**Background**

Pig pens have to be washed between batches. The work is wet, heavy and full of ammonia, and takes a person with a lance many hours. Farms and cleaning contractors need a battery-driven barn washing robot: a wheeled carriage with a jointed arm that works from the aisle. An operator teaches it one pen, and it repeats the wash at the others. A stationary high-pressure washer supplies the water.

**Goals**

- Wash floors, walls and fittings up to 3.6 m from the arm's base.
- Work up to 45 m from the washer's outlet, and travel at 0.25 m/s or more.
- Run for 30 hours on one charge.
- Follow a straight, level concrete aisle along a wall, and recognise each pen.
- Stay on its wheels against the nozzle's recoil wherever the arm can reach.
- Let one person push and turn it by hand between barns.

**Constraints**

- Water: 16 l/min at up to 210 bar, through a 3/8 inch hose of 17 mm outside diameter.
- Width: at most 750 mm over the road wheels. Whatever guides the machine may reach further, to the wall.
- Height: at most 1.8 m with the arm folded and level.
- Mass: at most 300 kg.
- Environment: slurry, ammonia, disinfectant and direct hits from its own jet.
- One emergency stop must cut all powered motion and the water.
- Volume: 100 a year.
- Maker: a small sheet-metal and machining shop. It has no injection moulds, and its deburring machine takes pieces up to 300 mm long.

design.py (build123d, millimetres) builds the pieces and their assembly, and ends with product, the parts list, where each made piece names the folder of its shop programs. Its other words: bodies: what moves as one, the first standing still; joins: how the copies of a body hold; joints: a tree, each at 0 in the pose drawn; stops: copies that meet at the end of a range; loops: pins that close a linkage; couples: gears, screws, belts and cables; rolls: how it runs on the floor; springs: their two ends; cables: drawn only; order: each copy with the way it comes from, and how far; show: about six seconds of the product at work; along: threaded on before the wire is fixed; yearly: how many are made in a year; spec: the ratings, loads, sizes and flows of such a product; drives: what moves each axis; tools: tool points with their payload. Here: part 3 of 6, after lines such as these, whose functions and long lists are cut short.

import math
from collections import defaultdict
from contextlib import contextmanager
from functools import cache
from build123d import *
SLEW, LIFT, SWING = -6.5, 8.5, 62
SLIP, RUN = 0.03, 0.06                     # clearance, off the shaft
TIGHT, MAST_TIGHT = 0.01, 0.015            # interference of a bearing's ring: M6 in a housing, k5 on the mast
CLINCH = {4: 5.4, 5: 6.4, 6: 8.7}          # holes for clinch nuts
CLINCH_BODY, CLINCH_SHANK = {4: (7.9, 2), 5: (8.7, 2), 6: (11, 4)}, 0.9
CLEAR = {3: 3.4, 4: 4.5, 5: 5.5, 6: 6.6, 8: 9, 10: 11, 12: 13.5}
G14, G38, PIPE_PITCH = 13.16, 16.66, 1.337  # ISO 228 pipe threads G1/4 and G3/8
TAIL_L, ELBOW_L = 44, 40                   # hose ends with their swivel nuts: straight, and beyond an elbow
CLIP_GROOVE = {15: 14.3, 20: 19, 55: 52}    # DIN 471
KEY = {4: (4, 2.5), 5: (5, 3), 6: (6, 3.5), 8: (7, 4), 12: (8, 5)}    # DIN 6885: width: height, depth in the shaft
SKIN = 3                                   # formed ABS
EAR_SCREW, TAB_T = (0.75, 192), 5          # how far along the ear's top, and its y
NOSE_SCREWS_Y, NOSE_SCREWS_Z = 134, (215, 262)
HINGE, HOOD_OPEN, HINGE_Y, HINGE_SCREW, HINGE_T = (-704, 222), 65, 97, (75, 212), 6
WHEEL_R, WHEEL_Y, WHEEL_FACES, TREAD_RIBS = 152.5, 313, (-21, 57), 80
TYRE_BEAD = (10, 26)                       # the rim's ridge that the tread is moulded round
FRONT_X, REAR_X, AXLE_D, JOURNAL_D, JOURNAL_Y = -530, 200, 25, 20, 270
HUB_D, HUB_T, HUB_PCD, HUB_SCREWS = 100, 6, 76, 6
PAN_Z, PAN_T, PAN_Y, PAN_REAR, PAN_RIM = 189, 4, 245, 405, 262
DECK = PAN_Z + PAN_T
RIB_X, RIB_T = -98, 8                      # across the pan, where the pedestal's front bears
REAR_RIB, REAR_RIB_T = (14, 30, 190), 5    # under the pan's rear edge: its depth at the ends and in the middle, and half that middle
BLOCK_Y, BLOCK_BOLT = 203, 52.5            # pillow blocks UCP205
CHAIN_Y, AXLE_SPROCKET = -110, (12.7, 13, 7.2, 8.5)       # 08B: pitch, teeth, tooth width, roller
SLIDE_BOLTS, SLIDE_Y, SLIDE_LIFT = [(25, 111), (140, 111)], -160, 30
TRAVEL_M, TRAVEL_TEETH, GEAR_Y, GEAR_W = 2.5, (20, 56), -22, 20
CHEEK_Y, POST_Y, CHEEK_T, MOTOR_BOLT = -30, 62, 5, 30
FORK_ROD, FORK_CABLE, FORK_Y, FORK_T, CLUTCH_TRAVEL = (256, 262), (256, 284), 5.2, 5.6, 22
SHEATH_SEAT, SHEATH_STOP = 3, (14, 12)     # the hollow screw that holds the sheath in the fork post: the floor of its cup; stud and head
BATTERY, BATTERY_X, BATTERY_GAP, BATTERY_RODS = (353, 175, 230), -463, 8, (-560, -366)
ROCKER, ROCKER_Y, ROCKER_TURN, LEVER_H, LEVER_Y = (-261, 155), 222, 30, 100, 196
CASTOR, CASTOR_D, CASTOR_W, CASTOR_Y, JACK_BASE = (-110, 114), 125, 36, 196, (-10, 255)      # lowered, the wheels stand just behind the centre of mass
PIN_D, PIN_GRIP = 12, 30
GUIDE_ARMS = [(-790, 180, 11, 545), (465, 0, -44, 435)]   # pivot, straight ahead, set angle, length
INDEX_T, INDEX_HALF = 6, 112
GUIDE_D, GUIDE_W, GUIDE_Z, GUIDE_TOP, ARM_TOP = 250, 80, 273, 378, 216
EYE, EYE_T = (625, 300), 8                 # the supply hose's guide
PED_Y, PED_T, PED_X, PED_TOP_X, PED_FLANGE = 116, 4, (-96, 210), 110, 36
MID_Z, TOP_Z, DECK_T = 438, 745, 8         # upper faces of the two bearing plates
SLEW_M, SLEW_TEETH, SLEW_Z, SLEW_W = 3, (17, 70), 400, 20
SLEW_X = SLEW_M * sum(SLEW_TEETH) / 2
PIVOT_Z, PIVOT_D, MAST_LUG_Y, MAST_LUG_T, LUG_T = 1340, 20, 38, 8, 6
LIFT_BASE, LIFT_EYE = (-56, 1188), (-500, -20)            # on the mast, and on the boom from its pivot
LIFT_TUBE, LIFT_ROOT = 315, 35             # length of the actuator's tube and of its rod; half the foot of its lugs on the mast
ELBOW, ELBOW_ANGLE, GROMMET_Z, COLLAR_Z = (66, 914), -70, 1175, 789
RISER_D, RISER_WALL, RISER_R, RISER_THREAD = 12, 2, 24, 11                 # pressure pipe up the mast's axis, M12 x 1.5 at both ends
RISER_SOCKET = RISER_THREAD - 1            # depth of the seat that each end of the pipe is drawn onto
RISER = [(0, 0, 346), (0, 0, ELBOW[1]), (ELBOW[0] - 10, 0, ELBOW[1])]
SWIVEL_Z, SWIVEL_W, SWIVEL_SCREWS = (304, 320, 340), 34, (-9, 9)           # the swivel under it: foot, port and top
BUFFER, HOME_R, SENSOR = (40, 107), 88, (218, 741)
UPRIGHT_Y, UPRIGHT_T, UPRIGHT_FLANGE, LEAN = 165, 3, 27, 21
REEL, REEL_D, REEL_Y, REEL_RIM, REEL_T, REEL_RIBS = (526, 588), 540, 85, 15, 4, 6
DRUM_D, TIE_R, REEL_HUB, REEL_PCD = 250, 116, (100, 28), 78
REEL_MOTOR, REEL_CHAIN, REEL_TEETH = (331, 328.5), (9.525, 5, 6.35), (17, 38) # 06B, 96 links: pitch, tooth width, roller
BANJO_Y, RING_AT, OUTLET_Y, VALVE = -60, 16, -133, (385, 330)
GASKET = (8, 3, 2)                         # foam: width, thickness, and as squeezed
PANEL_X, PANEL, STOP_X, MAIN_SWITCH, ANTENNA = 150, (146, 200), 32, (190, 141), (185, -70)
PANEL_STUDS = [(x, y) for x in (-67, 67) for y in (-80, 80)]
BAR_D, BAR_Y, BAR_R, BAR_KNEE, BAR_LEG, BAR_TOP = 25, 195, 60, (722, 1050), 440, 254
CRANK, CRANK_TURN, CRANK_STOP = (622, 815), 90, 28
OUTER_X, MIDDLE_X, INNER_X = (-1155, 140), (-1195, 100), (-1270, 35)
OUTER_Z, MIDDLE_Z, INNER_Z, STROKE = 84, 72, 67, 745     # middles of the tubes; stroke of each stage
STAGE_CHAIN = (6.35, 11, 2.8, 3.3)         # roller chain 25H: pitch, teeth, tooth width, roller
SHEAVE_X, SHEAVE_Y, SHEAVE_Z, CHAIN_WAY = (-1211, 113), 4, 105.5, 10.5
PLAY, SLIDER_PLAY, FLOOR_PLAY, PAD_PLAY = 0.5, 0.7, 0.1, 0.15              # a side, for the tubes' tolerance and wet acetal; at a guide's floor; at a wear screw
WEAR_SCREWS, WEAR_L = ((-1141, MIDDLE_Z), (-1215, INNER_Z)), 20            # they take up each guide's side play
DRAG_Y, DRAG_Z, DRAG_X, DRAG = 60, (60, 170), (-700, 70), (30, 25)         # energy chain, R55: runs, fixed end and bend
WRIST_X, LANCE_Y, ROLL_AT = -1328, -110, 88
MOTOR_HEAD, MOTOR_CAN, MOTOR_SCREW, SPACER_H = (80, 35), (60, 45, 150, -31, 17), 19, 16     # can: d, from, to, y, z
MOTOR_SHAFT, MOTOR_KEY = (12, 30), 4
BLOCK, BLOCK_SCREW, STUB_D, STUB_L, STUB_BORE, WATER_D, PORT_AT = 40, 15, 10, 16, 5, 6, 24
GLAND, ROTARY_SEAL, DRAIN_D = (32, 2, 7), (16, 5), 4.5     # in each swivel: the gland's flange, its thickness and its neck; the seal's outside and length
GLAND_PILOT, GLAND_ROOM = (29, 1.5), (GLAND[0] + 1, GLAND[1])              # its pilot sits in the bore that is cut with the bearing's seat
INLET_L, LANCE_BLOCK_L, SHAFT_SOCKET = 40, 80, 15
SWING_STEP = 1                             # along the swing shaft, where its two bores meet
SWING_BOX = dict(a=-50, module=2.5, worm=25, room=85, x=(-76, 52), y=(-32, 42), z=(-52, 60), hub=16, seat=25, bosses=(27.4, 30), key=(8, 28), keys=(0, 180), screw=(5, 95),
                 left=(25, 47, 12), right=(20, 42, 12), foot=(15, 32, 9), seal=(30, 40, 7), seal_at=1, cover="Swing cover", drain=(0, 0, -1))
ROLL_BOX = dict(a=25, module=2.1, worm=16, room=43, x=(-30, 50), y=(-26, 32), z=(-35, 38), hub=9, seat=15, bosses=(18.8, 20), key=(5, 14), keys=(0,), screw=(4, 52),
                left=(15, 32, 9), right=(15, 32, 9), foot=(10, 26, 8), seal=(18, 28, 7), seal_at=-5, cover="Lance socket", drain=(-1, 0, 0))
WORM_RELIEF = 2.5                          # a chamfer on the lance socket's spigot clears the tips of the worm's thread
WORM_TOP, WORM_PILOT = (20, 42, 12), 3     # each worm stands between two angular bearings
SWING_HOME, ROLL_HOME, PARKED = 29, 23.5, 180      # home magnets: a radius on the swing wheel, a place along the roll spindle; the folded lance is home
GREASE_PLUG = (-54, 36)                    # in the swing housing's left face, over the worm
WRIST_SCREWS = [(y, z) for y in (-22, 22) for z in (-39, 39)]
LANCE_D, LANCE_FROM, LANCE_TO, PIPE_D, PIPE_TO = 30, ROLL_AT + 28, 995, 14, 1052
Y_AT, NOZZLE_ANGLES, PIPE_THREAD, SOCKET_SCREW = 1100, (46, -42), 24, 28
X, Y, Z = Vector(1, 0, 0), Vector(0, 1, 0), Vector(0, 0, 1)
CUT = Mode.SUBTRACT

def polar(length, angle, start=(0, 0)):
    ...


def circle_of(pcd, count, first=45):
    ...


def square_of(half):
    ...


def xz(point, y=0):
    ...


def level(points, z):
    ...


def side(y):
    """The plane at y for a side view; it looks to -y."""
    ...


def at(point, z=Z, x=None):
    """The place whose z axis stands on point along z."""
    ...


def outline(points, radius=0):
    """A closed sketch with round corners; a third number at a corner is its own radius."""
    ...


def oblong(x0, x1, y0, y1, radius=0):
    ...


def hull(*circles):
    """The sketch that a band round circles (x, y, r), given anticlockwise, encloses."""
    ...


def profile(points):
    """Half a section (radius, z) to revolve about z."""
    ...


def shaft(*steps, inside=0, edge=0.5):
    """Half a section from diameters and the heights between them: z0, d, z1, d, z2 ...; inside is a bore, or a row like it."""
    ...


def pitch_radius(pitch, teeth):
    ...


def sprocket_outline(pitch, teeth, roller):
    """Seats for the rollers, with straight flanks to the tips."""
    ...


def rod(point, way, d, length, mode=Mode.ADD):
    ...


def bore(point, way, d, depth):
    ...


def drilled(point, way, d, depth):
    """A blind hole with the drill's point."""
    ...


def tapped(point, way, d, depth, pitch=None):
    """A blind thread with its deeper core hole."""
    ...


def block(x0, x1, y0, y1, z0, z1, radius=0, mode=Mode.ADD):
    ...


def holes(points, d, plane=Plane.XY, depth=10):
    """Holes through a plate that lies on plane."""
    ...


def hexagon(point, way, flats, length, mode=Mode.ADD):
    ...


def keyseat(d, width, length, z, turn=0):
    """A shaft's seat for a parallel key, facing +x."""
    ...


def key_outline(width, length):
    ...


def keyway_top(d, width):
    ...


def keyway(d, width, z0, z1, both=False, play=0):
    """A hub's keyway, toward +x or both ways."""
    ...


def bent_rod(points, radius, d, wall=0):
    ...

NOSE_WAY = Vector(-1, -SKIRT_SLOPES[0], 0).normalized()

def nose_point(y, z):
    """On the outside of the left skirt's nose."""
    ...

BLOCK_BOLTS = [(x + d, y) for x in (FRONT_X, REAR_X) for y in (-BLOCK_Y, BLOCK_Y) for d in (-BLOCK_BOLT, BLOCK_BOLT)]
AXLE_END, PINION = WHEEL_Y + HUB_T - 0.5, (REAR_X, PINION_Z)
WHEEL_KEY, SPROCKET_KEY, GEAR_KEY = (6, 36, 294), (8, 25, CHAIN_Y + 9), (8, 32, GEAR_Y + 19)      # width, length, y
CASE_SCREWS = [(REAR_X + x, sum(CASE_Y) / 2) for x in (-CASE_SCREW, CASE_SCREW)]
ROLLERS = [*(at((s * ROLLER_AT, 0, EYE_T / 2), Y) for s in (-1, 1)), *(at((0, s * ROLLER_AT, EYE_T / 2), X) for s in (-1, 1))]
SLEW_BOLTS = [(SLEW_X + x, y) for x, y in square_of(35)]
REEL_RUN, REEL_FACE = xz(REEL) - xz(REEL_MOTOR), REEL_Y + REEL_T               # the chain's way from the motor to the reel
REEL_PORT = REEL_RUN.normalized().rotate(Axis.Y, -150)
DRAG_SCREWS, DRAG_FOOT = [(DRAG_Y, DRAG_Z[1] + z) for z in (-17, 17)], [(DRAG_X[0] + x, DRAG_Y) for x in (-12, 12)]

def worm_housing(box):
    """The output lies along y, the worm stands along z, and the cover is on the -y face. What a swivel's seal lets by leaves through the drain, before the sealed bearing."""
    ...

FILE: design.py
@cache
def make_swing_housing():
    with BuildPart() as housing:
        worm_housing(SWING_BOX)
        bore((SWING_HOME, 0, 0), Y, 8, SWING_BOX["y"][1])                       # for the home switch
        bore(xz(GREASE_PLUG), -Y, 8, -SWING_BOX["y"][0])
        for y, z in WRIST_SCREWS:
            tapped((SWING_BOX["x"][1], y, z), -X, 6, 12)
    return housing.part


@cache
def make_roll_housing():
    with BuildPart() as housing:
        worm_housing(ROLL_BOX)
        bore((0, ROLL_HOME, 0), -Z, 8, -ROLL_BOX["z"][0])                       # for the home switch
    return housing.part


@cache
def make_swing_cover():
    box = SWING_BOX
    z0, (screw, pcd) = box["hub"] + box["y"][0], box["screw"]
    with BuildPart() as cover:
        revolve(shaft(z0, box["room"] - SLIP, 0, pcd + 10, 8, inside=(z0, box["left"][1] - TIGHT, z0 + box["left"][2], 36, box["seal_at"], box["seal"][1], 8)), Axis.Z)
        holes(circle_of(pcd, 4), CLEAR[screw])
    return cover.part


@cache
def make_lance_socket():
    """The roll housing's cover, which holds the lance's tube."""
    box = ROLL_BOX
    z0, (screw, pcd), spigot = box["hub"] + box["y"][0], box["screw"], box["room"] - SLIP
    with BuildPart() as socket:
        revolve(shaft(z0, spigot, 0, pcd + 8, 8, 39, 42, inside=(z0, box["left"][1] - TIGHT, z0 + box["left"][2], 24, box["seal_at"], box["seal"][1], 2, LANCE_D + 0.1, 42)), Axis.Z)
        revolve(profile([(spigot / 2 - WORM_RELIEF, z0), (spigot / 2, z0), (spigot / 2, z0 + WORM_RELIEF)]), Axis.Z, mode=CUT)
        holes(circle_of(pcd, 4), CLEAR[screw], depth=8)
        bore((0, 0, SOCKET_SCREW), X, 5, 20)
    return socket.part


@cache
def make_motor_spacer():
    """It holds the worm's upper bearing, whose ring also centres it on the housing."""
    with BuildPart() as spacer:
        revolve(shaft(0, 66, SPACER_H, inside=(0, WORM_TOP[1] - TIGHT, WORM_TOP[2] - WORM_PILOT, 36, SPACER_H)), Axis.Z)
        holes(square_of(MOTOR_SCREW), CLEAR[5], depth=SPACER_H)
    return spacer.part


def stub_end(box):
    """A hollow output shaft from its swivel stub past the circlip's groove to the first bearing's seat."""
    face, d, clip = -box["y"][1], box["right"][0], -box["hub"] - box["right"][2]
    return face - STUB_L, STUB_D, face + GLAND[1] + GLAND_PILOT[1] + 1, d, clip - 1.2, CLIP_GROOVE[d], clip, d


@cache
def make_swing_shaft():
    box, face = SWING_BOX, -LANCE_Y - BLOCK / 2
    steps = stub_end(box)
    with BuildPart() as bar:
        revolve(shaft(*steps, 0.5 - box["hub"], box["seat"], box["hub"] + box["left"][2], box["seal"][0], face, SHAFT_SOCKET - 0.1, face + 7, inside=(steps[0], STUB_BORE, SWING_STEP, 8, face + 7)), Axis.Z)
        for turn in box["keys"]:
            keyseat(box["seat"], *box["key"], 0, turn)
    return bar.part


SPINDLE_END = 46


@cache
def make_roll_spindle():
    box = ROLL_BOX
    steps = stub_end(box)
    with BuildPart() as bar:
        revolve(shaft(*steps, box["hub"] + box["left"][2], box["seal"][0], SPINDLE_END, inside=(steps[0], STUB_BORE, SPINDLE_END - 8, PIPE_D + 0.1, SPINDLE_END)), Axis.Z)
        keyseat(box["seat"], *box["key"], 0)
        drilled((-box["seat"] / 2, 0, -ROLL_HOME), X, 4.1, 2.2)                 # for the home magnet
    return bar.part


def water_block(length, port):
    """The still half of a swivel: gland and seal sit in its face, z = 0, the stub turns clear of its steel, and a port on +x leads to it."""
    block(-BLOCK / 2, BLOCK / 2, -BLOCK / 2, BLOCK / 2, 0, length)
    holes(square_of(BLOCK_SCREW), CLEAR[5], depth=length)
    r, depth = ROTARY_SEAL[0] / 2, GLAND[2] + ROTARY_SEAL[1]
    revolve(profile([(0, 0), (r + 0.8, 0), (r, 0.8), (r, depth), (0, depth)]), Axis.Z, mode=CUT)
    drilled((0, 0, 0), Z, STUB_D + 1, STUB_L + 1)
    drilled((0, 0, 0), Z, WATER_D, port + 4)
    bore((0, 0, port), X, WATER_D, BLOCK)


@cache
def make_swivel_gland():
    """It centres a water block on its housing, guides the stub and backs the seal."""
    d, t, neck = GLAND
    with BuildPart() as gland:
        revolve(shaft(-t - GLAND_PILOT[1], GLAND_PILOT[0] - SLIP, -t, d, 0, ROTARY_SEAL[0] - SLIP, neck, inside=STUB_D + 0.1, edge=0.3), Axis.Z)
    return gland.part


@cache
def make_inlet_block():
    with BuildPart() as piece:
        water_block(INLET_L, PORT_AT)
        bore((BLOCK / 2, 0, PORT_AT), -X, G14, 9)
        drilled((BLOCK / 2, 0, PORT_AT), -X, 11.8, 11.5)
    return piece.part


@cache
def make_lance_block():
    port = ROLL_AT - ROLL_BOX["y"][1]
    with BuildPart() as piece:
        water_block(LANCE_BLOCK_L, port)
        drilled((BLOCK / 2, 0, port), -X, SHAFT_SOCKET, 8)
    return piece.part


PIPE_FROM = ROLL_AT + SPINDLE_END - 8


@cache
def make_lance_pipe():
    """It ends in a thread M14 x 1.5."""
    with BuildPart() as pipe:
        revolve(shaft(PIPE_FROM, PIPE_D, PIPE_TO, inside=8, edge=0), Axis.Z)
    return pipe.part


@cache
def make_lance_tube():
    with BuildPart() as tube:
        revolve(shaft(LANCE_FROM, LANCE_D, LANCE_TO, inside=LANCE_D - 4, edge=0), Axis.Z)
        bore((0, 0, ROLL_AT - ROLL_BOX["y"][0] + SOCKET_SCREW), -Y, 5.2, LANCE_D)
        bore((0, 0, LANCE_TO - 10), -Y, CLEAR[3], LANCE_D)
    return tube.part


@cache
def make_lance_bush():
    with BuildPart() as bush:
        revolve(shaft(-22, LANCE_D - 4.35, 0, LANCE_D + 2, 4, inside=PIPE_D + 0.2), Axis.Z)
        bore((0, 0, -10), -Y, 3, LANCE_D)
    return bush.part


def motor_head(grow=0):
    return hull((0, 0, MOTOR_HEAD[0] / 2 + grow), (-26, -36, 12 + grow), (MOTOR_CAN[1] - 12, -36, 12 + grow))


@cache
def make_gear_cap():
    """Keeps the jet off a gearmotor's head; the motor is sealed by itself. A bead of silicone holds the cap, which peels off to reach the screws."""
    top = MOTOR_HEAD[1] + 6
    with BuildPart() as cap:
        extrude(Plane.XY.offset(2) * motor_head(2.1), top)
        fillet(cap.faces().sort_by(Axis.Z)[-1].edges(), 8)
        with BuildPart(mode=CUT) as room:
            extrude(motor_head(0.1), top)
            fillet(room.faces().sort_by(Axis.Z)[-1].edges(), 6)
        block(MOTOR_CAN[1] - 1, 60, -70, 10, 0, 60, mode=CUT)
        block(MOTOR_CAN[1] - 11, 60, MOTOR_CAN[3] - 16, MOTOR_CAN[3] + 16, 0, MOTOR_HEAD[1] + 4, mode=CUT)
    return cap.part


@cache
def make_can_sleeve():
    """The lead is sealed into its end with silicone."""
    r, length = MOTOR_CAN[0] / 2 + 0.1, MOTOR_CAN[2] - MOTOR_CAN[1]
    with BuildPart() as sleeve:
        revolve(profile([(r, 1), (r + 2.4, 1), (r + 2.4, 8), (r + 1.6, 9), (r + 1.6, length + 1.8, 9.6), (3.3, length + 1.8), (3.3, length + 0.1), (r, length + 0.1, 8)]), Axis.Z)
    return sleeve.part


# ================================================================ bought pieces
FLATS = {4: 7, 5: 8, 6: 10, 8: 13, 10: 16, 12: 18, 14: 21, 16: 24, 22: 26}


def shank(d, length):
    revolve(profile([(0, 0), (d / 2, 0), (d / 2, 0.6 - length), (d / 2 - 0.6, -length), (0, -length)]), Axis.Z)


@cache
def make_hex_bolt(d, length):
    with BuildPart() as bolt:
        hexagon((0, 0, 0), Z, FLATS[d], {6: 4, 8: 5.3, 10: 6.4, 12: 7.5}[d])
        shank(d, length)
    return bolt.part


@cache
def make_cap_screw(d, length):
    with BuildPart() as screw:
        rod((0, 0, 0), Z, {3: 5.5, 4: 7, 5: 8.5, 6: 10}[d], d)
        hexagon((0, 0, d), -Z, {3: 2.5, 4: 3, 5: 4, 6: 5}[d], 0.55 * d, CUT)
        shank(d, length)
    return screw.part


@cache
def make_button_screw(d, length):
    r, h = {4: 3.8, 5: 4.75, 6: 5.25, 8: 7}[d], 0.55 * d
    with BuildPart() as screw:
        revolve(profile([(0, 0), (r, 0), (r, 0.15 * h), (0.8 * r, 0.65 * h), (0.45 * r, h), (0, h)]), Axis.Z)
        hexagon((0, 0, h), -Z, {4: 2.5, 5: 3, 6: 4, 8: 5}[d], 0.6 * h, CUT)
        shank(d, length)
    return screw.part


@cache
def make_set_screw(d, length):
    with BuildPart() as screw:
        shank(d, length)
        hexagon((0, 0, 0), -Z, d / 2, d / 2, CUT)
    return screw.part


@cache
def make_nut(d, height):
    with BuildPart() as nut:
        hexagon((0, 0, 0), Z, FLATS[d], height)
        bore((0, 0, 0), Z, d, height)
    return nut.part


@cache
def make_lock_nut(d):
    height = {5: 4.7, 6: 5.2, 8: 6.8, 10: 8.4, 12: 10.8}[d]
    with BuildPart() as nut:
        hexagon((0, 0, 0), Z, FLATS[d], height)
        rod((0, 0, height), Z, 0.9 * FLATS[d], 0.3 * d)
        bore((0, 0, 0), Z, d, 2 * height)
    return nut.part


@cache
def make_round(*steps, inside=0):
    """A washer, spacer, bush, pin, ring or other plain round part."""
    with BuildPart() as piece:
        revolve(shaft(*steps, inside=inside, edge=0), Axis.Z)
    return piece.part


@cache
def make_sheath_stop():
    stud_length, head = SHEATH_STOP
    with BuildPart() as stop:
        hexagon((0, 0, 0), Z, FLATS[6], head)
        rod((0, 0, 0), -Z, 6, stud_length)
        bore((0, 0, head), -Z, 5.2, head - SHEATH_SEAT)
        bore((0, 0, head), -Z, 2.5, head + stud_length)
    return stop.part


def make_clinch_nut(d):
    return make_round(-CLINCH_SHANK, CLINCH[d], 0, *CLINCH_BODY[d], inside=d)


@cache
def make_clip(groove, outside, thickness, gap):
    with BuildPart() as clip:
        revolve(shaft(0, outside, thickness, inside=groove, edge=0), Axis.Z)
        block(0, outside, -gap / 2, gap / 2, 0, thickness, mode=CUT)
    return clip.part


@cache
def make_o_ring(d, cord):
    with BuildPart() as ring:
        Torus((d + cord) / 2, cord / 2)
    return ring.part


@cache
def make_swivel_seal():
    """A U that opens to the pressure; its lips are drawn as they stand free, 0.3 into stub and seat."""
    r0, r1, length = STUB_D / 2, ROTARY_SEAL[0] / 2, ROTARY_SEAL[1] - 0.4
    half = [(0.05, 0), (0.05, 1.5), (-0.3, length - 0.8), (0, length), (0.7, length), (0.9, 1.5)]
    with BuildPart() as seal:
        revolve(profile([*((r1 - r, z) for r, z in half), *((r0 + r, z) for r, z in half[::-1])]), Axis.Z)
    return seal.part


@cache
def make_key(width, length):
    with BuildPart() as key:
        extrude(key_outline(width, length), KEY[width][0])
    return key.part


def make_inner_ring(d, outside, width):
    return make_round(0, d + 0.32 * (outside - d), width, inside=d)


def make_outer_ring(d, outside, width):
    return make_round(0, outside, width, inside=d + 0.32 * (outside - d) + 0.6)


@cache
def make_shoulder_screw():
    with BuildPart() as screw:
        revolve(shaft(-17, 6, -6, 8, 0, 13, 5.5), Axis.Z)
        hexagon((0, 0, 5.5), -Z, 4, 3, CUT)
    return screw.part


@cache
def make_disc_spring():
    with BuildPart() as spring:
        revolve(profile([(4.1, 0.25), (11.5, 0), (11.5, 0.75), (4.1, 1)]), Axis.Z)
    return spring.part

@cache
def make_gland():
    with BuildPart() as gland:
        revolve(profile([(5.2, -8), (8, -8), (8, 5.5), (10.6, 5.5), (10.6, 19), (7.6, 25), (5.2, 25)]), Axis.Z)
        hexagon((0, 0, 0), Z, 19, 3.5)
        bore((0, 0, 0), Z, 10.4, 4)
    return gland.part


@cache
def make_road_rim():
    """Dished, with six ribs; z points outward from the hub's flange."""
    z0, z1 = WHEEL_FACES
    r = WHEEL_R - 15
    with BuildPart() as rim:
        revolve(profile([(20.1, -12), (58, -12), (r - 5, z1 - 16), (r - 5, z0), (r, z0), (r, TYRE_BEAD[0]), (r + 4, TYRE_BEAD[0]), (r + 4, TYRE_BEAD[1]), (r, TYRE_BEAD[1]), (r, z1), (r - 9, z1), (r - 12, z1 - 6), (53, 0), (20.1, 0)]), Axis.Z)
        for k in range(6):
            extrude(Plane.XZ.rotated((0, 0, 60 * k + 12)).offset(-1.5) * outline([(54, -1), (r - 10, z1 - 7), (r - 10, z1 - 1), (r - 16, z1 - 2), (54, 7)]), 3)
        holes(circle_of(HUB_PCD, HUB_SCREWS, 30), 6, Plane.XY.offset(-12), 12)
    return rim.part


@cache
def make_road_tyre():
    z0, z1 = WHEEL_FACES
    step, seat = 360 / TREAD_RIBS, 2 * WHEEL_R - 30
    tread = [polar(WHEEL_R - low, (k + share) * step) for k in range(TREAD_RIBS) for low, share in ((0, -0.27), (0, 0.27), (3, 0.5))]
    with BuildPart() as tyre:
        revolve(shaft(z0, 2 * WHEEL_R - 7, z1, inside=(z0, seat, TYRE_BEAD[0], seat + 8, TYRE_BEAD[1], seat, z1), edge=1.5), Axis.Z)
        extrude(Plane.XY.offset(z0 + 3) * (outline(tread) - Face(Wire.make_circle(WHEEL_R - 6))), z1 - z0 - 6)
    return tyre.part


@cache
def make_guide_tyre():
    r, w = GUIDE_D / 2, GUIDE_W / 2
    half = [(58, w - 12), (72, w - 2, 12), (r - 26, w + 1, 24), (r - 5, w - 14, 10), (r - 2.5, 19), (r - 6, 18), (r - 6, 15.5), (r - 1.3, 15), (r, 1.5), (r - 4, 1)]
    with BuildPart() as tyre:
        revolve(profile([*half, *((p[0], -p[1], *p[2:]) for p in half[::-1])]), Axis.Z)
        cuts = [(a + 5 * k, z0, z1) for a in range(0, 360, 10) for k, (z0, z1) in enumerate(((-w, -17), (-16.5, 16.5), (17, w)))]
        add([Solid.make_box(20, 3.5, z1 - z0, Plane((r - (4 if z0 * z1 < 0 else 11), -1.75, z0))).rotate(Axis.Z, a) for a, z0, z1 in cuts], mode=CUT)
    return tyre.part


@cache
def make_guide_rim():
    w, top = GUIDE_W / 2, GUIDE_TOP - GUIDE_Z - 0.5
    with BuildPart() as rim:
        revolve(profile([(10, -w), (16, -w), (16, -2), (54, -2), (54, 8 - w), (58, 8 - w), (58, w - 6), (54, w - 6), (54, 2), (16, 2), (16, top - 2), (14, top), (10, top)]), Axis.Z)
        for k in range(8):
            extrude(Plane.XZ.rotated((0, 0, 45 * k)).offset(-1.5) * oblong(15, 55, 10 - w, w - 8), 3)
    return rim.part


@cache
def make_pillow_block():
    """The shaft lies along z, and the base looks to +x."""
    base = PAN_Z - WHEEL_R
    with BuildPart() as housing:
        rod((0, 0, -13), Z, 68, 26)
        block(0, base - 15, -34, 34, -13, 13)
        block(base - 15, base, -70, 70, -19, 19)
        revolve(shaft(-13, 34.4, -7.1, 40.4, 7.1, 34.4, 13, edge=0), Axis.Z, mode=CUT)
        for y in (-BLOCK_BOLT, BLOCK_BOLT):
            bore((base, y, 0), -X, CLEAR[10], 15)
    return housing.part


@cache
def make_block_insert():
    with BuildPart() as ring:
        revolve(shaft(-14, 34, -7, 40, 7, 34, 14, 37, 26, inside=AXLE_D, edge=0), Axis.Z)
        bore((0, 0, 20), Y, 6, 20)
    return ring.part


@cache
def make_axle_sprocket():
    pitch, teeth, width, roller = AXLE_SPROCKET
    with BuildPart() as sprocket:
        extrude(Plane.XY.offset(-width / 2) * sprocket_outline(pitch, teeth, roller), width)
        rod((0, 0, 0), Z, 40, 24)
        bore((0, 0, -5), Z, AXLE_D + SLIP, 30)
        keyway(AXLE_D, SPROCKET_KEY[0], -5, 25)
        bore((0, 0, 16), Y, 6, 20)
    return sprocket.part


@cache
def make_motor_sprocket():
    pitch, width, roller = REEL_CHAIN
    with BuildPart() as sprocket:
        extrude(sprocket_outline(pitch, REEL_TEETH[0], roller), width)
        rod((0, 0, 0), Z, 26, 42)
        bore((0, 0, 0), Z, MOTOR_SHAFT[0], 42)
        keyway(MOTOR_SHAFT[0], MOTOR_KEY, 0, 42)
        bore((0, 0, 30), -X, 5, 13)
    return sprocket.part


@cache
def make_sheave():
    pitch, teeth, width, roller = STAGE_CHAIN
    with BuildPart() as sheave:
        extrude(Plane.XY.offset(-width / 2) * sprocket_outline(pitch, teeth, roller), width)
        rod((0, 0, 0.2 - CHAIN_WAY / 2), Z, 13, CHAIN_WAY - 0.4)
        bore((0, 0, -CHAIN_WAY), Z, 6.1, 2 * CHAIN_WAY)
    return sheave.part


@cache
def make_chain_bolt():
    with BuildPart() as bolt:
        shank(5, 28)
        block(-3, 3, -2, 2, 0, 9)
        bore((0, -2, 6), Y, 2.4, 4)
    return bolt.part


@cache
def make_chain(pitch, width, roller, teeth, span):
    """A roller chain from a sprocket on the origin to one at x = span; its link plates are drawn as two bands."""
    r = [pitch_radius(pitch, n) for n in teeth]
    lean, half = math.degrees(math.acos((r[0] - r[1]) / span)), 0.65 * roller
    wraps = [[polar(r[k], a, (k * span, 0)) for a in (360 * j / teeth[k] for j in range(teeth[k])) if (lean <= a <= 360 - lean) != k] for k in (0, 1)]
    runs = [Edge.make_line(polar(r[0], s * lean), polar(r[1], s * lean, (span, 0))) for s in (-1, 1)]
    count, clear = round(runs[0].length / pitch), [math.ceil(math.sqrt(2 * radius * roller) / pitch) + 1 for radius in r]
    rollers = [*wraps[0], *wraps[1], *(tuple(run @ (j / count))[:2] for run in runs for j in range(clear[0], count - clear[1] + 1))]
    band = hull((0, 0, r[0] + half), (span, 0, r[1] + half)) - hull((0, 0, r[0] - half), (span, 0, r[1] - half))
    with BuildPart() as chain:
        add([Solid.make_cylinder(roller / 2, width + 2, Plane((*p, -width / 2 - 1))) for p in rollers])
        for z in (-width / 2 - 3, width / 2 + 0.5):
            extrude(Plane.XY.offset(z) * band, 2.5, dir=Z)
    return chain.part


def motor_can(point, way, d, length):
    """A DC motor's can; its lead leaves at the round end."""
    revolve(at(point, way) * profile([(0, 0), (d / 2, 0), (d / 2, length, 8), (0, length)]), Axis(point, way))


@cache
def make_gearmotor():
    """A worm gearmotor: its face is z = 0, and its can lies along +x."""
    d, x0, x1, y, z = MOTOR_CAN
    with BuildPart() as case:
        extrude(motor_head(), MOTOR_HEAD[1])
        rod((x0 - 10, y, z), X, 30, 10)
        motor_can((x0, y, z), X, d, x1 - x0)
        revolve(shaft(0, 12.2, 4, 24.2, 14.2, edge=0), Axis.Z, mode=CUT)
        holes(square_of(MOTOR_SCREW), CLEAR[5], depth=MOTOR_HEAD[1])
    return case.part


@cache
def make_gearmotor_shaft():
    with BuildPart() as bar:
        d, length = MOTOR_SHAFT
        revolve(shaft(-length, d - SLIP, 4.1, 24, 14.1), Axis.Z)
        block(0, keyway_top(d, MOTOR_KEY) - 0.3, (SLIP - MOTOR_KEY) / 2, (MOTOR_KEY - SLIP) / 2, 2 - length, 22 - length)      # its key
    return bar.part


@cache
def make_travel_motor():
    with BuildPart() as case:
        block(-42, 42, -42, 42, 0, 64, 8)
        rod((-42, -40, 34), X, 48, 94)
        motor_can((52, -40, 34), X, 78, 163)
        revolve(shaft(0, 20.2, 6, 36.2, 20.2, edge=0), Axis.Z, mode=CUT)
        for x, y in square_of(MOTOR_BOLT):
            bore((x, y, 0), Z, 6, 14)
    return case.part


def keyed_shaft(length, key, collar):
    revolve(shaft(-length, 20 - RUN, -collar, 20, 6.1, 36, 20.1), Axis.Z)
    block(0, 12.5, -2.97, 2.97, 2 - length, 2 - length + key)


@cache
def make_travel_shaft():
    with BuildPart() as bar:
        keyed_shaft(77, 66, 1)
    return bar.part


@cache
def make_slew_motor():
    """A worm reducer, driven by a worm gearmotor whose can stands upright."""
    with BuildPart() as case:
        block(-48, 48, -48, 48, 0, 76, 8)
        rod((36, 48, 44), -Y, 52, 110)
        rod((36, -60, 44), -Y, 80, 42)
        rod((8, -80, 44), Z, 36, 42)
        motor_can((8, -80, 84), Z, 68, 126)
        revolve(shaft(0, 20.2, 6, 36.2, 20.2, edge=0), Axis.Z, mode=CUT)
        for x, y in SLEW_BOLTS:
            bore((x - SLEW_X, y, 0), Z, 8, 14)
    return case.part


@cache
def make_slew_shaft():
    length = MID_Z - SLEW_Z - 0.5
    with BuildPart() as bar:
        keyed_shaft(length, 32, 1)
        rod((0, 0, -1), Z, 26, 0.9)
        bore((0, 0, -length), Z, 8, 15)
    return bar.part


def clevis(z, way, width, slot, reach):
    """An actuator's eye about the pin at z, and its neck, which runs reach along way."""
    extrude(side(width / 2) * hull((0, z, 13), (0, z + way * (reach - 8), 13)), width)
    if slot:
        block(-14, 14, -slot / 2, slot / 2, *sorted((z - way * 14, z + way * (reach - 6))), mode=CUT)
    bore((0, -20, z), Y, PIN_D, 40)


@cache
def make_jack_case():
    with BuildPart() as case:
        block(-22, 22, -66, 22, 28, 62, 18)
        rod((0, 0, 62), Z, 36, 100)
        motor_can((0, -45, 62), Z, 42, 88)
        clevis(0, 1, PIN_GRIP, 8.6, 26)
        bore((0, 0, 36), Z, 22, 140)
    return case.part


@cache
def make_jack_rod():
    with BuildPart() as bar:
        rod((0, 0, -160), Z, 22 - RUN, 132)
        clevis(0, -1, PIN_GRIP, 8.6, 30)
    return bar.part


LIFT_MOTOR = at((8, 42, 50), Y, xz(polar(1, 72)))       # in the actuator's place: z to the rod's eye, x upward


@cache
def make_lift_case():
    with BuildPart() as case:
        block(-25, 25, -22, 42, 24, 82, 4)
        holes([(x, 52) for x in (-17, 17)], 6, side(-19), 3)
        rod((0, 0, 82), Z, 32, LIFT_TUBE - 82)
        clevis(0, 1, PIN_GRIP - 2 * LUG_T - 0.6, 0, 22)
        add(LIFT_MOTOR * make_gearmotor())
        bore((0, 0, 27), Z, 22, LIFT_TUBE)
    return case.part


@cache
def make_lift_rod():
    """The rod, with the sleeve that keeps dirt off it."""
    with BuildPart() as bar:
        revolve(profile([(0, -LIFT_TUBE), (11 - RUN / 2, -LIFT_TUBE), (11 - RUN / 2, -27), (16.3, -27), (16.3, -205), (20, -205), (20, -23, 3), (0, -23)]), Axis.Z)
        clevis(0, -1, PIN_GRIP - 2 * LUG_T - 0.6, 0, 24)
    return bar.part


def worm_wheel(box):
    """Its rim has the teeth's outside diameter; in the throat, wheel and worm are drawn to their pitch circles."""
    hub, a, seat = box["hub"], abs(box["a"]), box["seat"]
    outside, rim = 2 * a - box["worm"] + 3 * box["module"], box["worm"] / 2
    with BuildPart() as wheel:
        revolve(shaft(-hub, box["bosses"][0], 1 - hub, 1.7 * seat, hub - 1, box["bosses"][1], hub, inside=seat, edge=0), Axis.Z)
        revolve(shaft(-rim, outside, rim, inside=seat + 2, edge=0), Axis.Z)
        Torus(a, box["worm"] / 2 + 0.2, mode=CUT)
        keyway(seat, box["key"][0], -hub, hub, len(box["keys"]) > 1)
    return wheel.part


def worm(box):
    (z0, z1), half, (d, length) = box["z"], box["worm"] * 0.8 - 2, MOTOR_SHAFT
    top, (journal, _, width) = z1 + SPACER_H - 2, box["foot"]
    with BuildPart() as screw:
        revolve(shaft(z0 + 10, journal, z0 + 10 + width, journal + 3, -half, box["worm"], half, journal + 4, z1 - 18, 24, z1 - WORM_PILOT, WORM_TOP[0], top), Axis.Z)
        bore((0, 0, top), -Z, d, length - 1)
        keyway(d, MOTOR_KEY, top - length + 1, top)
    return screw.part


SWING_MAGNET = Vector(*polar(SWING_HOME, SWING - PARKED), -SWING_BOX["worm"] / 2)


@cache
def make_swing_wheel():
    """Bought bored and keyed, and drilled for the home magnet."""
    with BuildPart() as wheel:
        add(worm_wheel(SWING_BOX))
        bore(SWING_MAGNET, Z, 6.1, 3)
    return wheel.part


make_roll_wheel = cache(lambda: worm_wheel(ROLL_BOX))
make_swing_worm, make_roll_worm = cache(lambda: worm(SWING_BOX)), cache(lambda: worm(ROLL_BOX))


@cache
def make_battery():
    length, width, height = BATTERY
    with BuildPart() as battery:
        block(3 - length / 2, length / 2 - 3, 3 - width / 2, width / 2 - 3, 0, height - 25, 6)
        block(-length / 2, length / 2, -width / 2, width / 2, height - 25, height, 6)
        for s in (-1, 1):
            rod((s * 145, 55, height), Z, 18, 18)
    return battery.part


@cache
def make_post_clamp(length):
    """A battery clamp under its cover; the post stands on the origin."""
    with BuildPart() as clamp:
        block(-16, length - 16, -15, 15, 0, 28, 6)
        bore((0, 0, 0), Z, 18, 19)
    return clamp.part


@cache
def make_unit(width, height, depth, screw):
    """A boxed electric unit that stands on z = 0, with two threads M4 in its back."""
    with BuildPart() as unit:
        block(-width / 2, width / 2, -height / 2, height / 2, 0, depth * 0.6, 2)
        block(-width / 2, width / 2, -height * 0.3, height * 0.3, depth * 0.6, depth, 2)
        holes([(-screw, 0), (screw, 0)], 4, depth=8)
    return unit.part


@cache
def make_touch_panel():
    x, y = PANEL[0] / 2, PANEL[1] / 2
    with BuildPart() as panel:
        block(-x, x, -y, y, 0, 6, 5)
        block(-x + 24, x - 28, -y + 16, y - 30, 5, 6, mode=CUT)
        block(12 - x, x - 12, 12 - y, y - 12, -40, 0, 2)
        for point in level(PANEL_STUDS, 0):
            rod(point, -Z, 4, 10)
        for k in range(6):
            rod((-40 + 15 * k, y - 15, 6), Z, 9, 0.6)
    return panel.part


@cache
def make_stop_button():
    with BuildPart() as button:
        revolve(profile([(0, -14), (11, -14), (11, 0), (15, 0), (15, 10), (10, 12), (10, 26), (20, 28), (20, 38, 7), (0, 42)]), Axis.Z)
    return button.part


@cache
def make_stop_contacts():
    with BuildPart() as contacts:
        block(-22, 22, -32, 32, -52, 0, 3)
        bore((0, 0, 0), -Z, 22, 14)
    return contacts.part


@cache
def make_main_switch():
    with BuildPart() as switch:
        revolve(shaft(-45, 19, -14, 22, 0, 29, 8), Axis.Z)
        block(-13, 13, -3, 3, 8, 22, 2)
    return switch.part


@cache
def make_antenna():
    with BuildPart() as antenna:
        revolve(profile([(0, -12), (8, -12), (8, 0), (36, 0), (36, 18, 14), (0, 22)]), Axis.Z)
    return antenna.part


@cache
def make_marker_sensor():
    with BuildPart() as sensor:
        block(-8.45, 8.45, -8.45, 8.45, -25, 0, 1.5)
        revolve(shaft(0, 22, 50, 19, 54, 22, 70, edge=1), Axis.Z)
    return sensor.part


@cache
def make_energy_chain():
    """The links that always lie straight, from the end bracket back; those that roll are drawn as a cable."""
    (width, height), length = DRAG, DRAG_X[1] - INNER_X[0]
    links = int((length - 12) / 33.7)
    with BuildPart() as chain:
        block(0, 12, -width / 2, width / 2, -22, 22)
        for y in (width / 2 - 1, 3 - width / 2):
            extrude(side(y) * oblong(12, length, 2 - height / 2, height / 2 - 2), 2)
        add([Solid.make_box(27, width, height, Plane((length - 27 - 33.7 * k, -width / 2, -height / 2))) for k in range(links)])
        block(0, length, 2.5 - width / 2, width / 2 - 2.5, -9, 9, mode=CUT)
        for z in (-17, 17):
            bore((0, 0, z), X, 4, 10)
    return chain.part


@cache
def make_chain_end():
    with BuildPart() as end:
        block(-20, 20, -DRAG[0] / 2, DRAG[0] / 2, 0, DRAG[1])
        block(-20, 20, 2.5 - DRAG[0] / 2, DRAG[0] / 2 - 2.5, 3, DRAG[1], mode=CUT)
        holes([(x - DRAG_X[0], 0) for x, _ in DRAG_FOOT], CLEAR[4])
    return end.part


@cache
def make_tie_mount():
    with BuildPart() as mount:
        block(-6, 6, -9, 9, 0, 9, 2)
        block(-6, 6, -3, 3, 6.5, 8, mode=CUT)
        bore((0, 0, 0), Z, 5, 6)
    return mount.part


@cache
def make_handlebar_spacer():
    """A saddle: the tube lies along x."""
    with BuildPart() as spacer:
        revolve(shaft(0, 16, 20, inside=CLEAR[6], edge=0), Axis.Z)
        bore((-10, 0, BAR_Y - UPRIGHT_Y), X, BAR_D, 20)
    return spacer.part


@cache
def make_gasket(x0, x1, y0, y1):
    width, t, _ = GASKET
    with BuildPart() as gasket:
        block(x0, x1, y0, y1, 0, t)
        block(x0 + width, x1 - width, y0 + width, y1 - width, 0, t, mode=CUT)
    return gasket.part


@cache
def make_hose_coil():
    """Fifty metres in five layers of ten turns, drawn as one solid."""
    r = DRUM_D / 2 + 4 * 14.7 + 8.5
    turns = [(r + lift, -REEL_Y + 17 * (k + share)) for k in range(10) for lift, share in ((2, 0), (7, 0.2), (8.5, 0.5), (7, 0.8))]
    with BuildPart() as coil:
        revolve(profile([(DRUM_D / 2, -REEL_Y), *turns, (r + 2, REEL_Y), (DRUM_D / 2, REEL_Y)]), Axis.Z)
    return coil.part


def nipple_and_nut(thread, seat):
    """A double nipple, screwed seat deep into its port, and the hose end's swivel nut on it; they are drawn as one."""
    revolve(shaft(-seat, thread, 0, thread + 0.5, 20, edge=0.5), Axis.Z)
    hexagon((0, 0, 0), Z, thread + 5.5, 6)
    hexagon((0, 0, 8), Z, thread + 4, 11)


@cache
def make_hose_tail(thread, seat):
    """The hose is crimped into its ferrule on the bench, and put on by the swivel nut."""
    with BuildPart() as tail:
        nipple_and_nut(thread, seat)
        revolve(shaft(20, thread, 22, thread + 4, TAIL_L), Axis.Z)
        bore((0, 0, -seat), Z, 7, seat + TAIL_L)
    return tail.part


@cache
def make_hose_elbow(thread, seat, rise):
    """The same with a swept elbow; its ferrule points along x."""
    with BuildPart() as elbow:
        nipple_and_nut(thread, seat)
        rod((18, 0, rise), X, thread + 4, ELBOW_L - 18)
        bore((0, 0, -seat), Z, 7, seat + 20)
        bore((18, 0, rise), X, 7, ELBOW_L)
        bent_rod([(0, 0, 20), (0, 0, rise), (18, 0, rise)], 14, 11, 2)
    return elbow.part


UNION_L = 50


@cache
def make_tray_union():
    """Through the boom's tray, with a hose end on each side; they are drawn as one."""
    with BuildPart() as union:
        revolve(shaft(-UNION_L, 15.5, -28, 12, -26, 15.5, -14, 16, 0, 14, 22, 19, TAIL_L), Axis.Z)
        hexagon((0, 0, 0), Z, 20, 6)
        hexagon((0, 0, 8), Z, 19, 11)
        bore((0, 0, -UNION_L), Z, 6, UNION_L + TAIL_L)
    return union.part


@cache
def make_mast_swivel():
    """The still body of an elbow swivel on the mast's axis; its port looks to the rear."""
    (z0, port, z1), half = SWIVEL_Z, SWIVEL_W / 2
    with BuildPart() as body:
        block(-half, half, -half, half, z0, z1, 3)
        bore((0, 0, z1), -Z, 12, 12)
        bore((0, 0, port - 3), Z, 7, 12)
        bore((0, 0, port), X, 7, half)
        bore((half, 0, port), -X, G38, 11)
        for x in SWIVEL_SCREWS:
            bore((x, half, port), -Y, 5, 7)
    return body.part


@cache
def make_swivel_stem():
    top, end = SWIVEL_Z[2] + 0.5, RISER[0][2]
    with BuildPart() as stem:
        rod((0, 0, top - 12), Z, 12 - RUN, 12)
        hexagon((0, 0, top), Z, 19, end + RISER_SOCKET - top)
        bore((0, 0, end), Z, RISER_D, RISER_SOCKET)
        bore((0, 0, top - 12), Z, 7, 30)
    return stem.part


@cache
def make_water_valve():
    """Water runs down z; the back, y = 0, has two threads M5."""
    y = UPRIGHT_Y - UPRIGHT_T + OUTLET_Y
    with BuildPart() as valve:
        block(-20, 20, 0, y + 18, -30, 30, 2)
        rod((-20, y, 0), -X, 36, 48)
        for s in (-1, 1):
            bore((0, y, s * 30), -s * Z, G38, 11)
        bore((0, y, 30), -Z, 7, 60)
        for z in (-18, 18):
            bore((0, 0, z), Y, 5, 10)
    return valve.part


ELBOW_MOUTH = RISER[2][0] - RISER_SOCKET


@cache
def make_mast_elbow():
    """Along x from the mast's axis. It is held upright while its captive nut draws the riser's end onto its seat; the hose's swivel nut and ferrule stand on it. All are drawn as one."""
    x = ELBOW[0]
    with BuildPart() as elbow:
        hexagon((ELBOW_MOUTH, 0, 0), X, 19, x - ELBOW_MOUTH - 10)
        block(x - 11, x + 11, -11, 11, -11, 12, 2)
        rod((x, 0, 12), Z, 14, 30)
        hexagon((x, 0, 16), Z, 20, 14)
        rod((x, 0, 36), Z, 19, 36)
        bore((ELBOW_MOUTH, 0, 0), X, RISER_D, RISER_SOCKET)
        bore((0, 0, 0), X, 7, x)
        bore((x, 0, -4), Z, 8, 76)
    return elbow.part


NOZZLE_AT = [at(xz(polar(reach, 90 - a)), xz(polar(1, 90 - a))) for reach, a in zip((32, 24), NOZZLE_ANGLES)]


@cache
def make_nozzle_holder():
    """A Y with two threads G1/4; its middle is the origin."""
    back = PIPE_TO - 12 - Y_AT
    with BuildPart() as holder:
        hexagon((0, 0, back), Z, 19, 16)
        rod((0, 0, back), Z, 18, 24)
        hexagon((0, 0, back + 20), Z, 24, -back - 20)
        rod((0, -13, 0), Y, 32, 26)
        for plane in (Plane(spot) for spot in NOZZLE_AT):
            hexagon((0, 0, 0), plane.z_dir, 19, plane.origin.length)
            rod(plane.origin, plane.z_dir, G14, 10)
        for plane in (Plane(spot) for spot in NOZZLE_AT):
            bore((0, 0, 0), plane.z_dir, WATER_D, 50)
        bore((0, 0, back), Z, PIPE_D, 12)
        bore((0, 0, back), Z, 8, 2 - back)
    return holder.part


@cache
def make_rotary_nozzle():
    with BuildPart() as nozzle:
        revolve(profile([(0, 0), (11, 0), (11, 10), (27, 10, 4), (34, 24, 10), (32, 56, 30), (18, 110, 4), (0, 110)]), Axis.Z)
        groove = Plane.XZ.offset(-2) * outline([(32.5, 28), (29.5, 57), (17.5, 102), (40, 102), (40, 28)])
        add([Solid.extrude(groove, (0, -4, 0)).rotate(Axis.Z, 36 * k) for k in range(10)], mode=CUT)
        revolve(shaft(0, G14, 10, 8, 98, 2, 102, 16, 110, edge=0), Axis.Z, mode=CUT)
    return nozzle.part


@cache
def make_fan_nozzle():
    with BuildPart() as nozzle:
        hexagon((0, 0, 0), Z, 16, 14)
        revolve(shaft(14, 11, 20, 14, 26, edge=1), Axis.Z)
        revolve(shaft(0, G14, 10, WATER_D, 22, 1, 26, edge=0), Axis.Z, mode=CUT)
    return nozzle.part


# ================================================================ putting it together
HERE, SIDES = Location(), (-1, 1)
places, bodies, joins, order = defaultdict(list), {"frame": []}, [], []
now = {"body": "frame", "frame": HERE, "steps": order}


def numbers(v):
    return [round(c, 4) + 0.0 for c in v]


def point_in(frame, point=(0, 0, 0)):
    return Plane(frame).from_local_coords(tuple(point))


def way_in(frame, way=Z):
    return point_in(frame, way) - point_in(frame)


def flat(y, point=(0, 0)):
    """The place of a plate that is drawn in the side view and lies from y toward the left."""
    return side(y).location * Pos(*point)


@contextmanager
def within(**changes):
    before = dict(now)
    now.update(changes)
    yield
    now.update(before)


def link(body=None, frame=HERE):
    """What follows belongs to that body, and is placed from that frame."""
    return within(body=body or now["body"], frame=now["frame"] * frame)


def arrival(come):
    """come: the way and distance that a piece comes from, or several such moves from its place outward."""
    if isinstance(come, str):
        return {"in_place": come}
    if isinstance(come, list):
        return {"path": [numbers(way_in(now["frame"], move)) for move in come]}
    return {"from": numbers(way_in(now["frame"], come).normalized()), "travel": round(come.length, 1)} if now["steps"] else {}


@contextmanager
def group(name, come=Z):
    """What follows is built aside, and then comes in as one."""
    steps = []
    with within(steps=steps):
        yield
    now["steps"] += [{"group": name, "steps": steps}, {"put": ["@" + name], **arrival(come)}]


def put(name, spots=HERE, come=Z, body=None, **joined):
    """Places copies. come may be a distance along each copy's own z; with None they come with the last step."""
    copies = []
    for spot in spots if isinstance(spots, list) else [spots]:
        places[name].append(now["frame"] * spot)
        copies.append(copy := f"{name}-{len(places[name])}")
        bodies.setdefault(body or now["body"], []).append(copy)
        joins.extend([copy, other, how] for how, others in joined.items() for other in (others if isinstance(others, list) else [others]))
        step = come is not None and arrival(way_in(spot) * come if isinstance(come, (int, float)) else come)
        if come is None or (len(copies) > 1 and {**now["steps"][-1], "put": 0} == {**step, "put": 0}):
            now["steps"][-1]["put"].append(copy)
        else:
            now["steps"].append({"put": [copy], **step})
    return copies if isinstance(spots, list) else copies[0]


def screw(name, points, way, grip=None, body=None, come=None):
    """Screws whose heads bear at points and look along way; with a grip, each gets a lock nut."""
    size, length = name.split()[-1].split("x")
    copies = put(name, [at(p, way) for p in points], come or int(length) + 1, body)
    if grip:
        put(f"Lock nut {size}", [at(p - way * grip, -way) for p in points], int(length) - grip + 1, body)
    return copies


def clinch_nuts(size, points, way, sheet_copy):
    put(f"Clinch nut M{size}", [at(p, way) for p in points], 6, press=sheet_copy)


def on_washers(name, points, way):
    put("Washer M6", [at(p, way) for p in points], 10)
    screw(name, [p + way * 1.6 for p in points], way)


def end_screw(point, way, washer="Large washer M8", thick=3):
    put(washer, at(point, way), 10)
    screw("Button screw M8x16", [Vector(point) + way * thick], way)


def key(d, width, length, z, turn=0):
    put(f"Key {width}x{length}", Rot(0, 0, turn) * at((d / 2 - KEY[width][1], 0, z), X, Z), 10)


def bearing(name, spot, come, housing, outer, inner):
    """outer and inner: the bodies that carry its rings."""
    put(f"Bearing {name} outer", spot, come, outer, press=housing)
    return put(f"Bearing {name} inner", spot, None, inner)


def clevis_pin(point, way=Y):
    with link(frame=at(point + way * PIN_GRIP / 2, way, Z)):
        put("Clevis pin", HERE, 40)
        put("Pin clip", Rot(0, 0, 90 * way.Y + 90) * Pos(0, 0, -PIN_GRIP - 1.33), X * way.Y * 20)


def bushes(tube, half):
    put("Flanged bush", [at((0, 0, s * half), s * Z) for s in SIDES], 30, press=tube)


def can_sleeve(motor):
    put("Can sleeve", at((MOTOR_CAN[1], *MOTOR_CAN[3:]), X), 110, glue=motor)


def gearmotor(name, spot, rotor, screws, clock, covered=False, grip=None):
    with link(frame=spot):
        with group(rotor + " drive", Z * 40):
            motor = put(name)
            put(name + " shaft", Rot(0, 0, clock), None, rotor)
            if covered:
                can_sleeve(motor)
        screw(screws, level(square_of(MOTOR_SCREW), MOTOR_HEAD[1]), Z, grip)
        if covered:
            put("Gear cap", HERE, 50, glue=motor)


def home_switch(tip, way, nut):
    """way points from its tip to its lead; its lock nut stands so far behind the tip."""
    put("Home switch", at(tip, way), 45)
    put("Thin nut M8", at(Vector(tip) + way * nut, way), 42 - nut)


def wear_screws(point, half, face):
    """They bear on a tube of that half width, and are locked on the face outside it."""
    put("Wear screw", [at(xz(point, s * (half + PAD_PLAY + WEAR_L)), s * Y) for s in SIDES], 16)
    put("Thin nut M8", [at(xz(point, s * face), s * Y) for s in SIDES], 12)


def panel_fitting(name, spots, t):
    put(name, spots, 25)
    put("Thin nut M16", [spot * at((0, 0, -t), -Z) for spot in spots], 14)


MAST = Rot(0, 0, SLEW)
BOOM = MAST * Pos(0, 0, PIVOT_Z) * Rot(0, LIFT, 0)
WRIST = BOOM * Pos(WRIST_X, 0, INNER_Z)
LANCE = WRIST * at((0, LANCE_Y, 0), xz(polar(1, 180 + SWING)), xz(polar(1, 90 + SWING)))
ROLL = LANCE * at((0, 0, ROLL_AT), X, -Y)
LIFT_REACH = point_in(MAST.inverse() * BOOM, xz(LIFT_EYE)) - xz(LIFT_BASE)
ACTUATOR = MAST * at(xz(LIFT_BASE), LIFT_REACH, Y.cross(LIFT_REACH))
AXLES = {name: at((x, 0, WHEEL_R), Y, X) for name, x in (("front axle", FRONT_X), ("rear axle", REAR_X))}
ARMS = [Pos(x, 0, 0) * Rot(0, 0, ahead + angle) for x, ahead, angle, _ in GUIDE_ARMS]
GUIDES = {name: arm * Pos(length, 0, GUIDE_Z) for name, arm, (*_, length) in zip(("front guide", "rear guide"), ARMS, GUIDE_ARMS)}
CASTORS = {name: at(xz(CASTOR, s * CASTOR_Y), Y) for name, s in zip(("left castor", "right castor"), SIDES)}
JACK = at(xz(JACK_BASE, LEVER_Y), -X, Z)
REEL_AT, REEL_DRIVE = at(xz(REEL), Y, REEL_PORT), at(xz(REEL_MOTOR, REEL_FACE + REEL_HUB[1]), Y, REEL_RUN)
VALVE_PORT, STRAINER_L = Vector(VALVE[0], OUTLET_Y, VALVE[1] + 30), 60
SENSOR_ARM, CRANK_AT = at(xz(SENSOR), X, Y), flat(UPRIGHT_Y + 6, CRANK)
to_side = lambda v, s: Vector(v.X, -s * v.Y, v.Z)         # from the left side

# Screws with a short grip or on ABS are bought with a nylon patch; the other screws and set screws in tapped holes are set with thread locker; pipe threads and the reel shaft's plug with sealant. The nipple in the round reel shaft has a taper thread, R1/4.
# ---------------------------------------------------------------- the chassis is welded
pan = put("Chassis pan")
_, rear_plate = put("Index plate", [Pos(x, 0, PAN_Z - INDEX_T) * Rot(0, 0, ahead) for x, ahead, *_ in GUIDE_ARMS], -Z * 20, weld=pan)
put("Rear rib", Plane.YZ.offset(PAN_REAR - REAR_RIB_T).location, -Z * 20, weld=[pan, rear_plate])
put("Rocker lug", [flat(ROCKER_Y + 7), flat(-ROCKER_Y - 2)], -Z * 20, weld=pan)
put("Slide plate", flat(SLIDE_Y), -Z * 20, weld=pan)
put("Hinge lug", [flat(HINGE_Y - 1), flat(HINGE_T + 1 - HINGE_Y)], Z * 80, weld=pan)
put("Nose post", [at(to_side(nose_point(NOSE_SCREWS_Y, 0) - NOSE_WAY * (SKIN + TAB_T * (s < 0)), s), way := -s * to_side(NOSE_WAY, s), Z.cross(way)) for s in SIDES], Z * 80, weld=pan)
put("Cross rib", Plane.YZ.offset(RIB_X - RIB_T).location, Z * 220, weld=pan)
for name, y in (("Drive cheek", CHEEK_Y), ("Fork post", POST_Y + CHEEK_T), ("Jack lug", LEVER_Y + 4), ("Swivel post", SWIVEL_W / 2 + PED_T)):
    put(name, flat(y), Z * 220, weld=pan)
put("Battery frame", Pos(0, 0, DECK), Z * 220, weld=pan)
bracket = put("Hose bracket", HERE, Z * 80, weld=pan)
with link(frame=at(xz(EYE) - X * EYE_T / 2, X)):
    frame = put("Roller frame", HERE, 20, weld=bracket)
    for k, spot in enumerate(ROLLERS):
        put("Hose roller", spot, Z * 20, f"hose roller {k + 1}")
        put("Grooved pin 5x40", spot * Pos(0, 0, -20), 75, press=frame)

# ---------------------------------------------------------------- transport wheels
with group("rocker", -Z * 160), link("rocker"):
    tube = put("Rocker tube", at(xz(ROCKER), Y))
    for outer in SIDES:
        for s in SIDES:
            put("Rocker arm", flat(s * (CASTOR_Y + outer * (CASTOR_W / 2 + 3.5)) + 2.5), Y * s * 60, weld=tube)
        if outer < 0:
            put("Rocker lever", flat(LEVER_Y + 4), Y * 60, weld=tube)
    with link(frame=at(xz(ROCKER), Y)):
        bushes(tube, ROCKER_Y)
        put("Rocker pin", HERE, 2 * ROCKER_Y + 10, "frame")
    for (name, spot), s in zip(CASTORS.items(), SIDES):
        with group(name, X * 130):
            put("Transport wheel", spot, body=name)
            put("Wheel sleeve", spot * Pos(0, 0, -CASTOR_W / 2 - 1), 45)
        screw("Bolt M12x65", [xz(CASTOR, s * (CASTOR_Y + CASTOR_W / 2 + 6))], s * Y, CASTOR_W + 12)
for s in SIDES:
    screw("Bolt M10x20", [xz(ROCKER, s * (ROCKER_Y + 7))], s * Y)

# ---------------------------------------------------------------- travel drive, clutch and axles
PINION_X = xz(polar(1, 90 + 180 / TRAVEL_TEETH[0]))
put("Travel motor", at(xz(PINION, CHEEK_Y - CHEEK_T), -Y, -X), [-Y * 90, Z * 220])
put("Travel shaft", at(xz(PINION, CHEEK_Y - CHEEK_T), -Y, PINION_X), None, "travel shaft")
screw("Screw M6x16", [xz(PINION, CHEEK_Y) + xz(p) for p in square_of(MOTOR_BOLT)], Y)
put("Clutch pinion", at(xz(PINION, GEAR_Y), Y, PINION_X), [Y * 70, Z * 200], "clutch pinion")
put("Sheath stop", at(xz(FORK_CABLE, POST_Y + CHEEK_T), Y), SHEATH_STOP[0] + 1)
put("Lock nut M6", at(xz(FORK_CABLE, POST_Y), -Y), 10)

with group("fork", [X * 70, Z * 160]):
    put("Fork rod", at(xz(FORK_ROD, CHEEK_Y), Y))
    put("Clutch spring", at(xz(FORK_ROD, FORK_Y + FORK_T), Y), -Y * 100)
    put("Clutch fork", flat(FORK_Y + FORK_T), -Y * 50, "clutch fork")
screw("Screw M6x16", [xz(FORK_ROD, CHEEK_Y - CHEEK_T)], -Y)
screw("Screw M6x16", [xz(FORK_ROD, POST_Y + CHEEK_T)], Y)

for name, axle_at in AXLES.items():
    with group(name, -Z * 200), link(name, axle_at):
        put(name.capitalize())
        if name == "rear axle":
            key(AXLE_D, *GEAR_KEY)
            put("Axle gear", Pos(0, 0, GEAR_Y), 350)
            screw("Set screw M6x12", [Vector(0, AXLE_D / 2 + 12, GEAR_Y + GEAR_W + 9)], Y)
        key(AXLE_D, *SPROCKET_KEY)
        put("Axle sprocket", Pos(0, 0, CHAIN_Y), -240)
        screw("Set screw M6x8", [Vector(0, AXLE_D / 2 + 8, CHAIN_Y + 16)], Y)
        for s in SIDES:
            with link(frame=at((0, 0, s * BLOCK_Y), s * Z, -Y)):
                put("Pillow block", HERE, 140, "frame")
                put("Block insert", HERE, None)
                screw("Set screw M6x6", [Vector(0, AXLE_D / 2 + 6, 20)], Y)
screw("Bolt M10x35", level(BLOCK_BOLTS, DECK), Z, PAN_T + 15)
put("Axle chain", AXLES["front axle"] * Pos(0, 0, CHAIN_Y), "threaded")
put("Gear case", HERE, -Z * 120)
screw("Screw M5x16", level(CASE_SCREWS, DECK), Z, PAN_T + 4)
put("Chain slide", HERE, -Z * 40)
screw("Bolt M8x80", [xz(p, SLIDE_Y - 5) for p in SLIDE_BOLTS], -Y, 65)

# ---------------------------------------------------------------- pedestal and mast
SLEW_DRIVE = Pos(SLEW_X, 0, 0) * Rot(0, 0, -SLEW * SLEW_TEETH[1] / SLEW_TEETH[0])
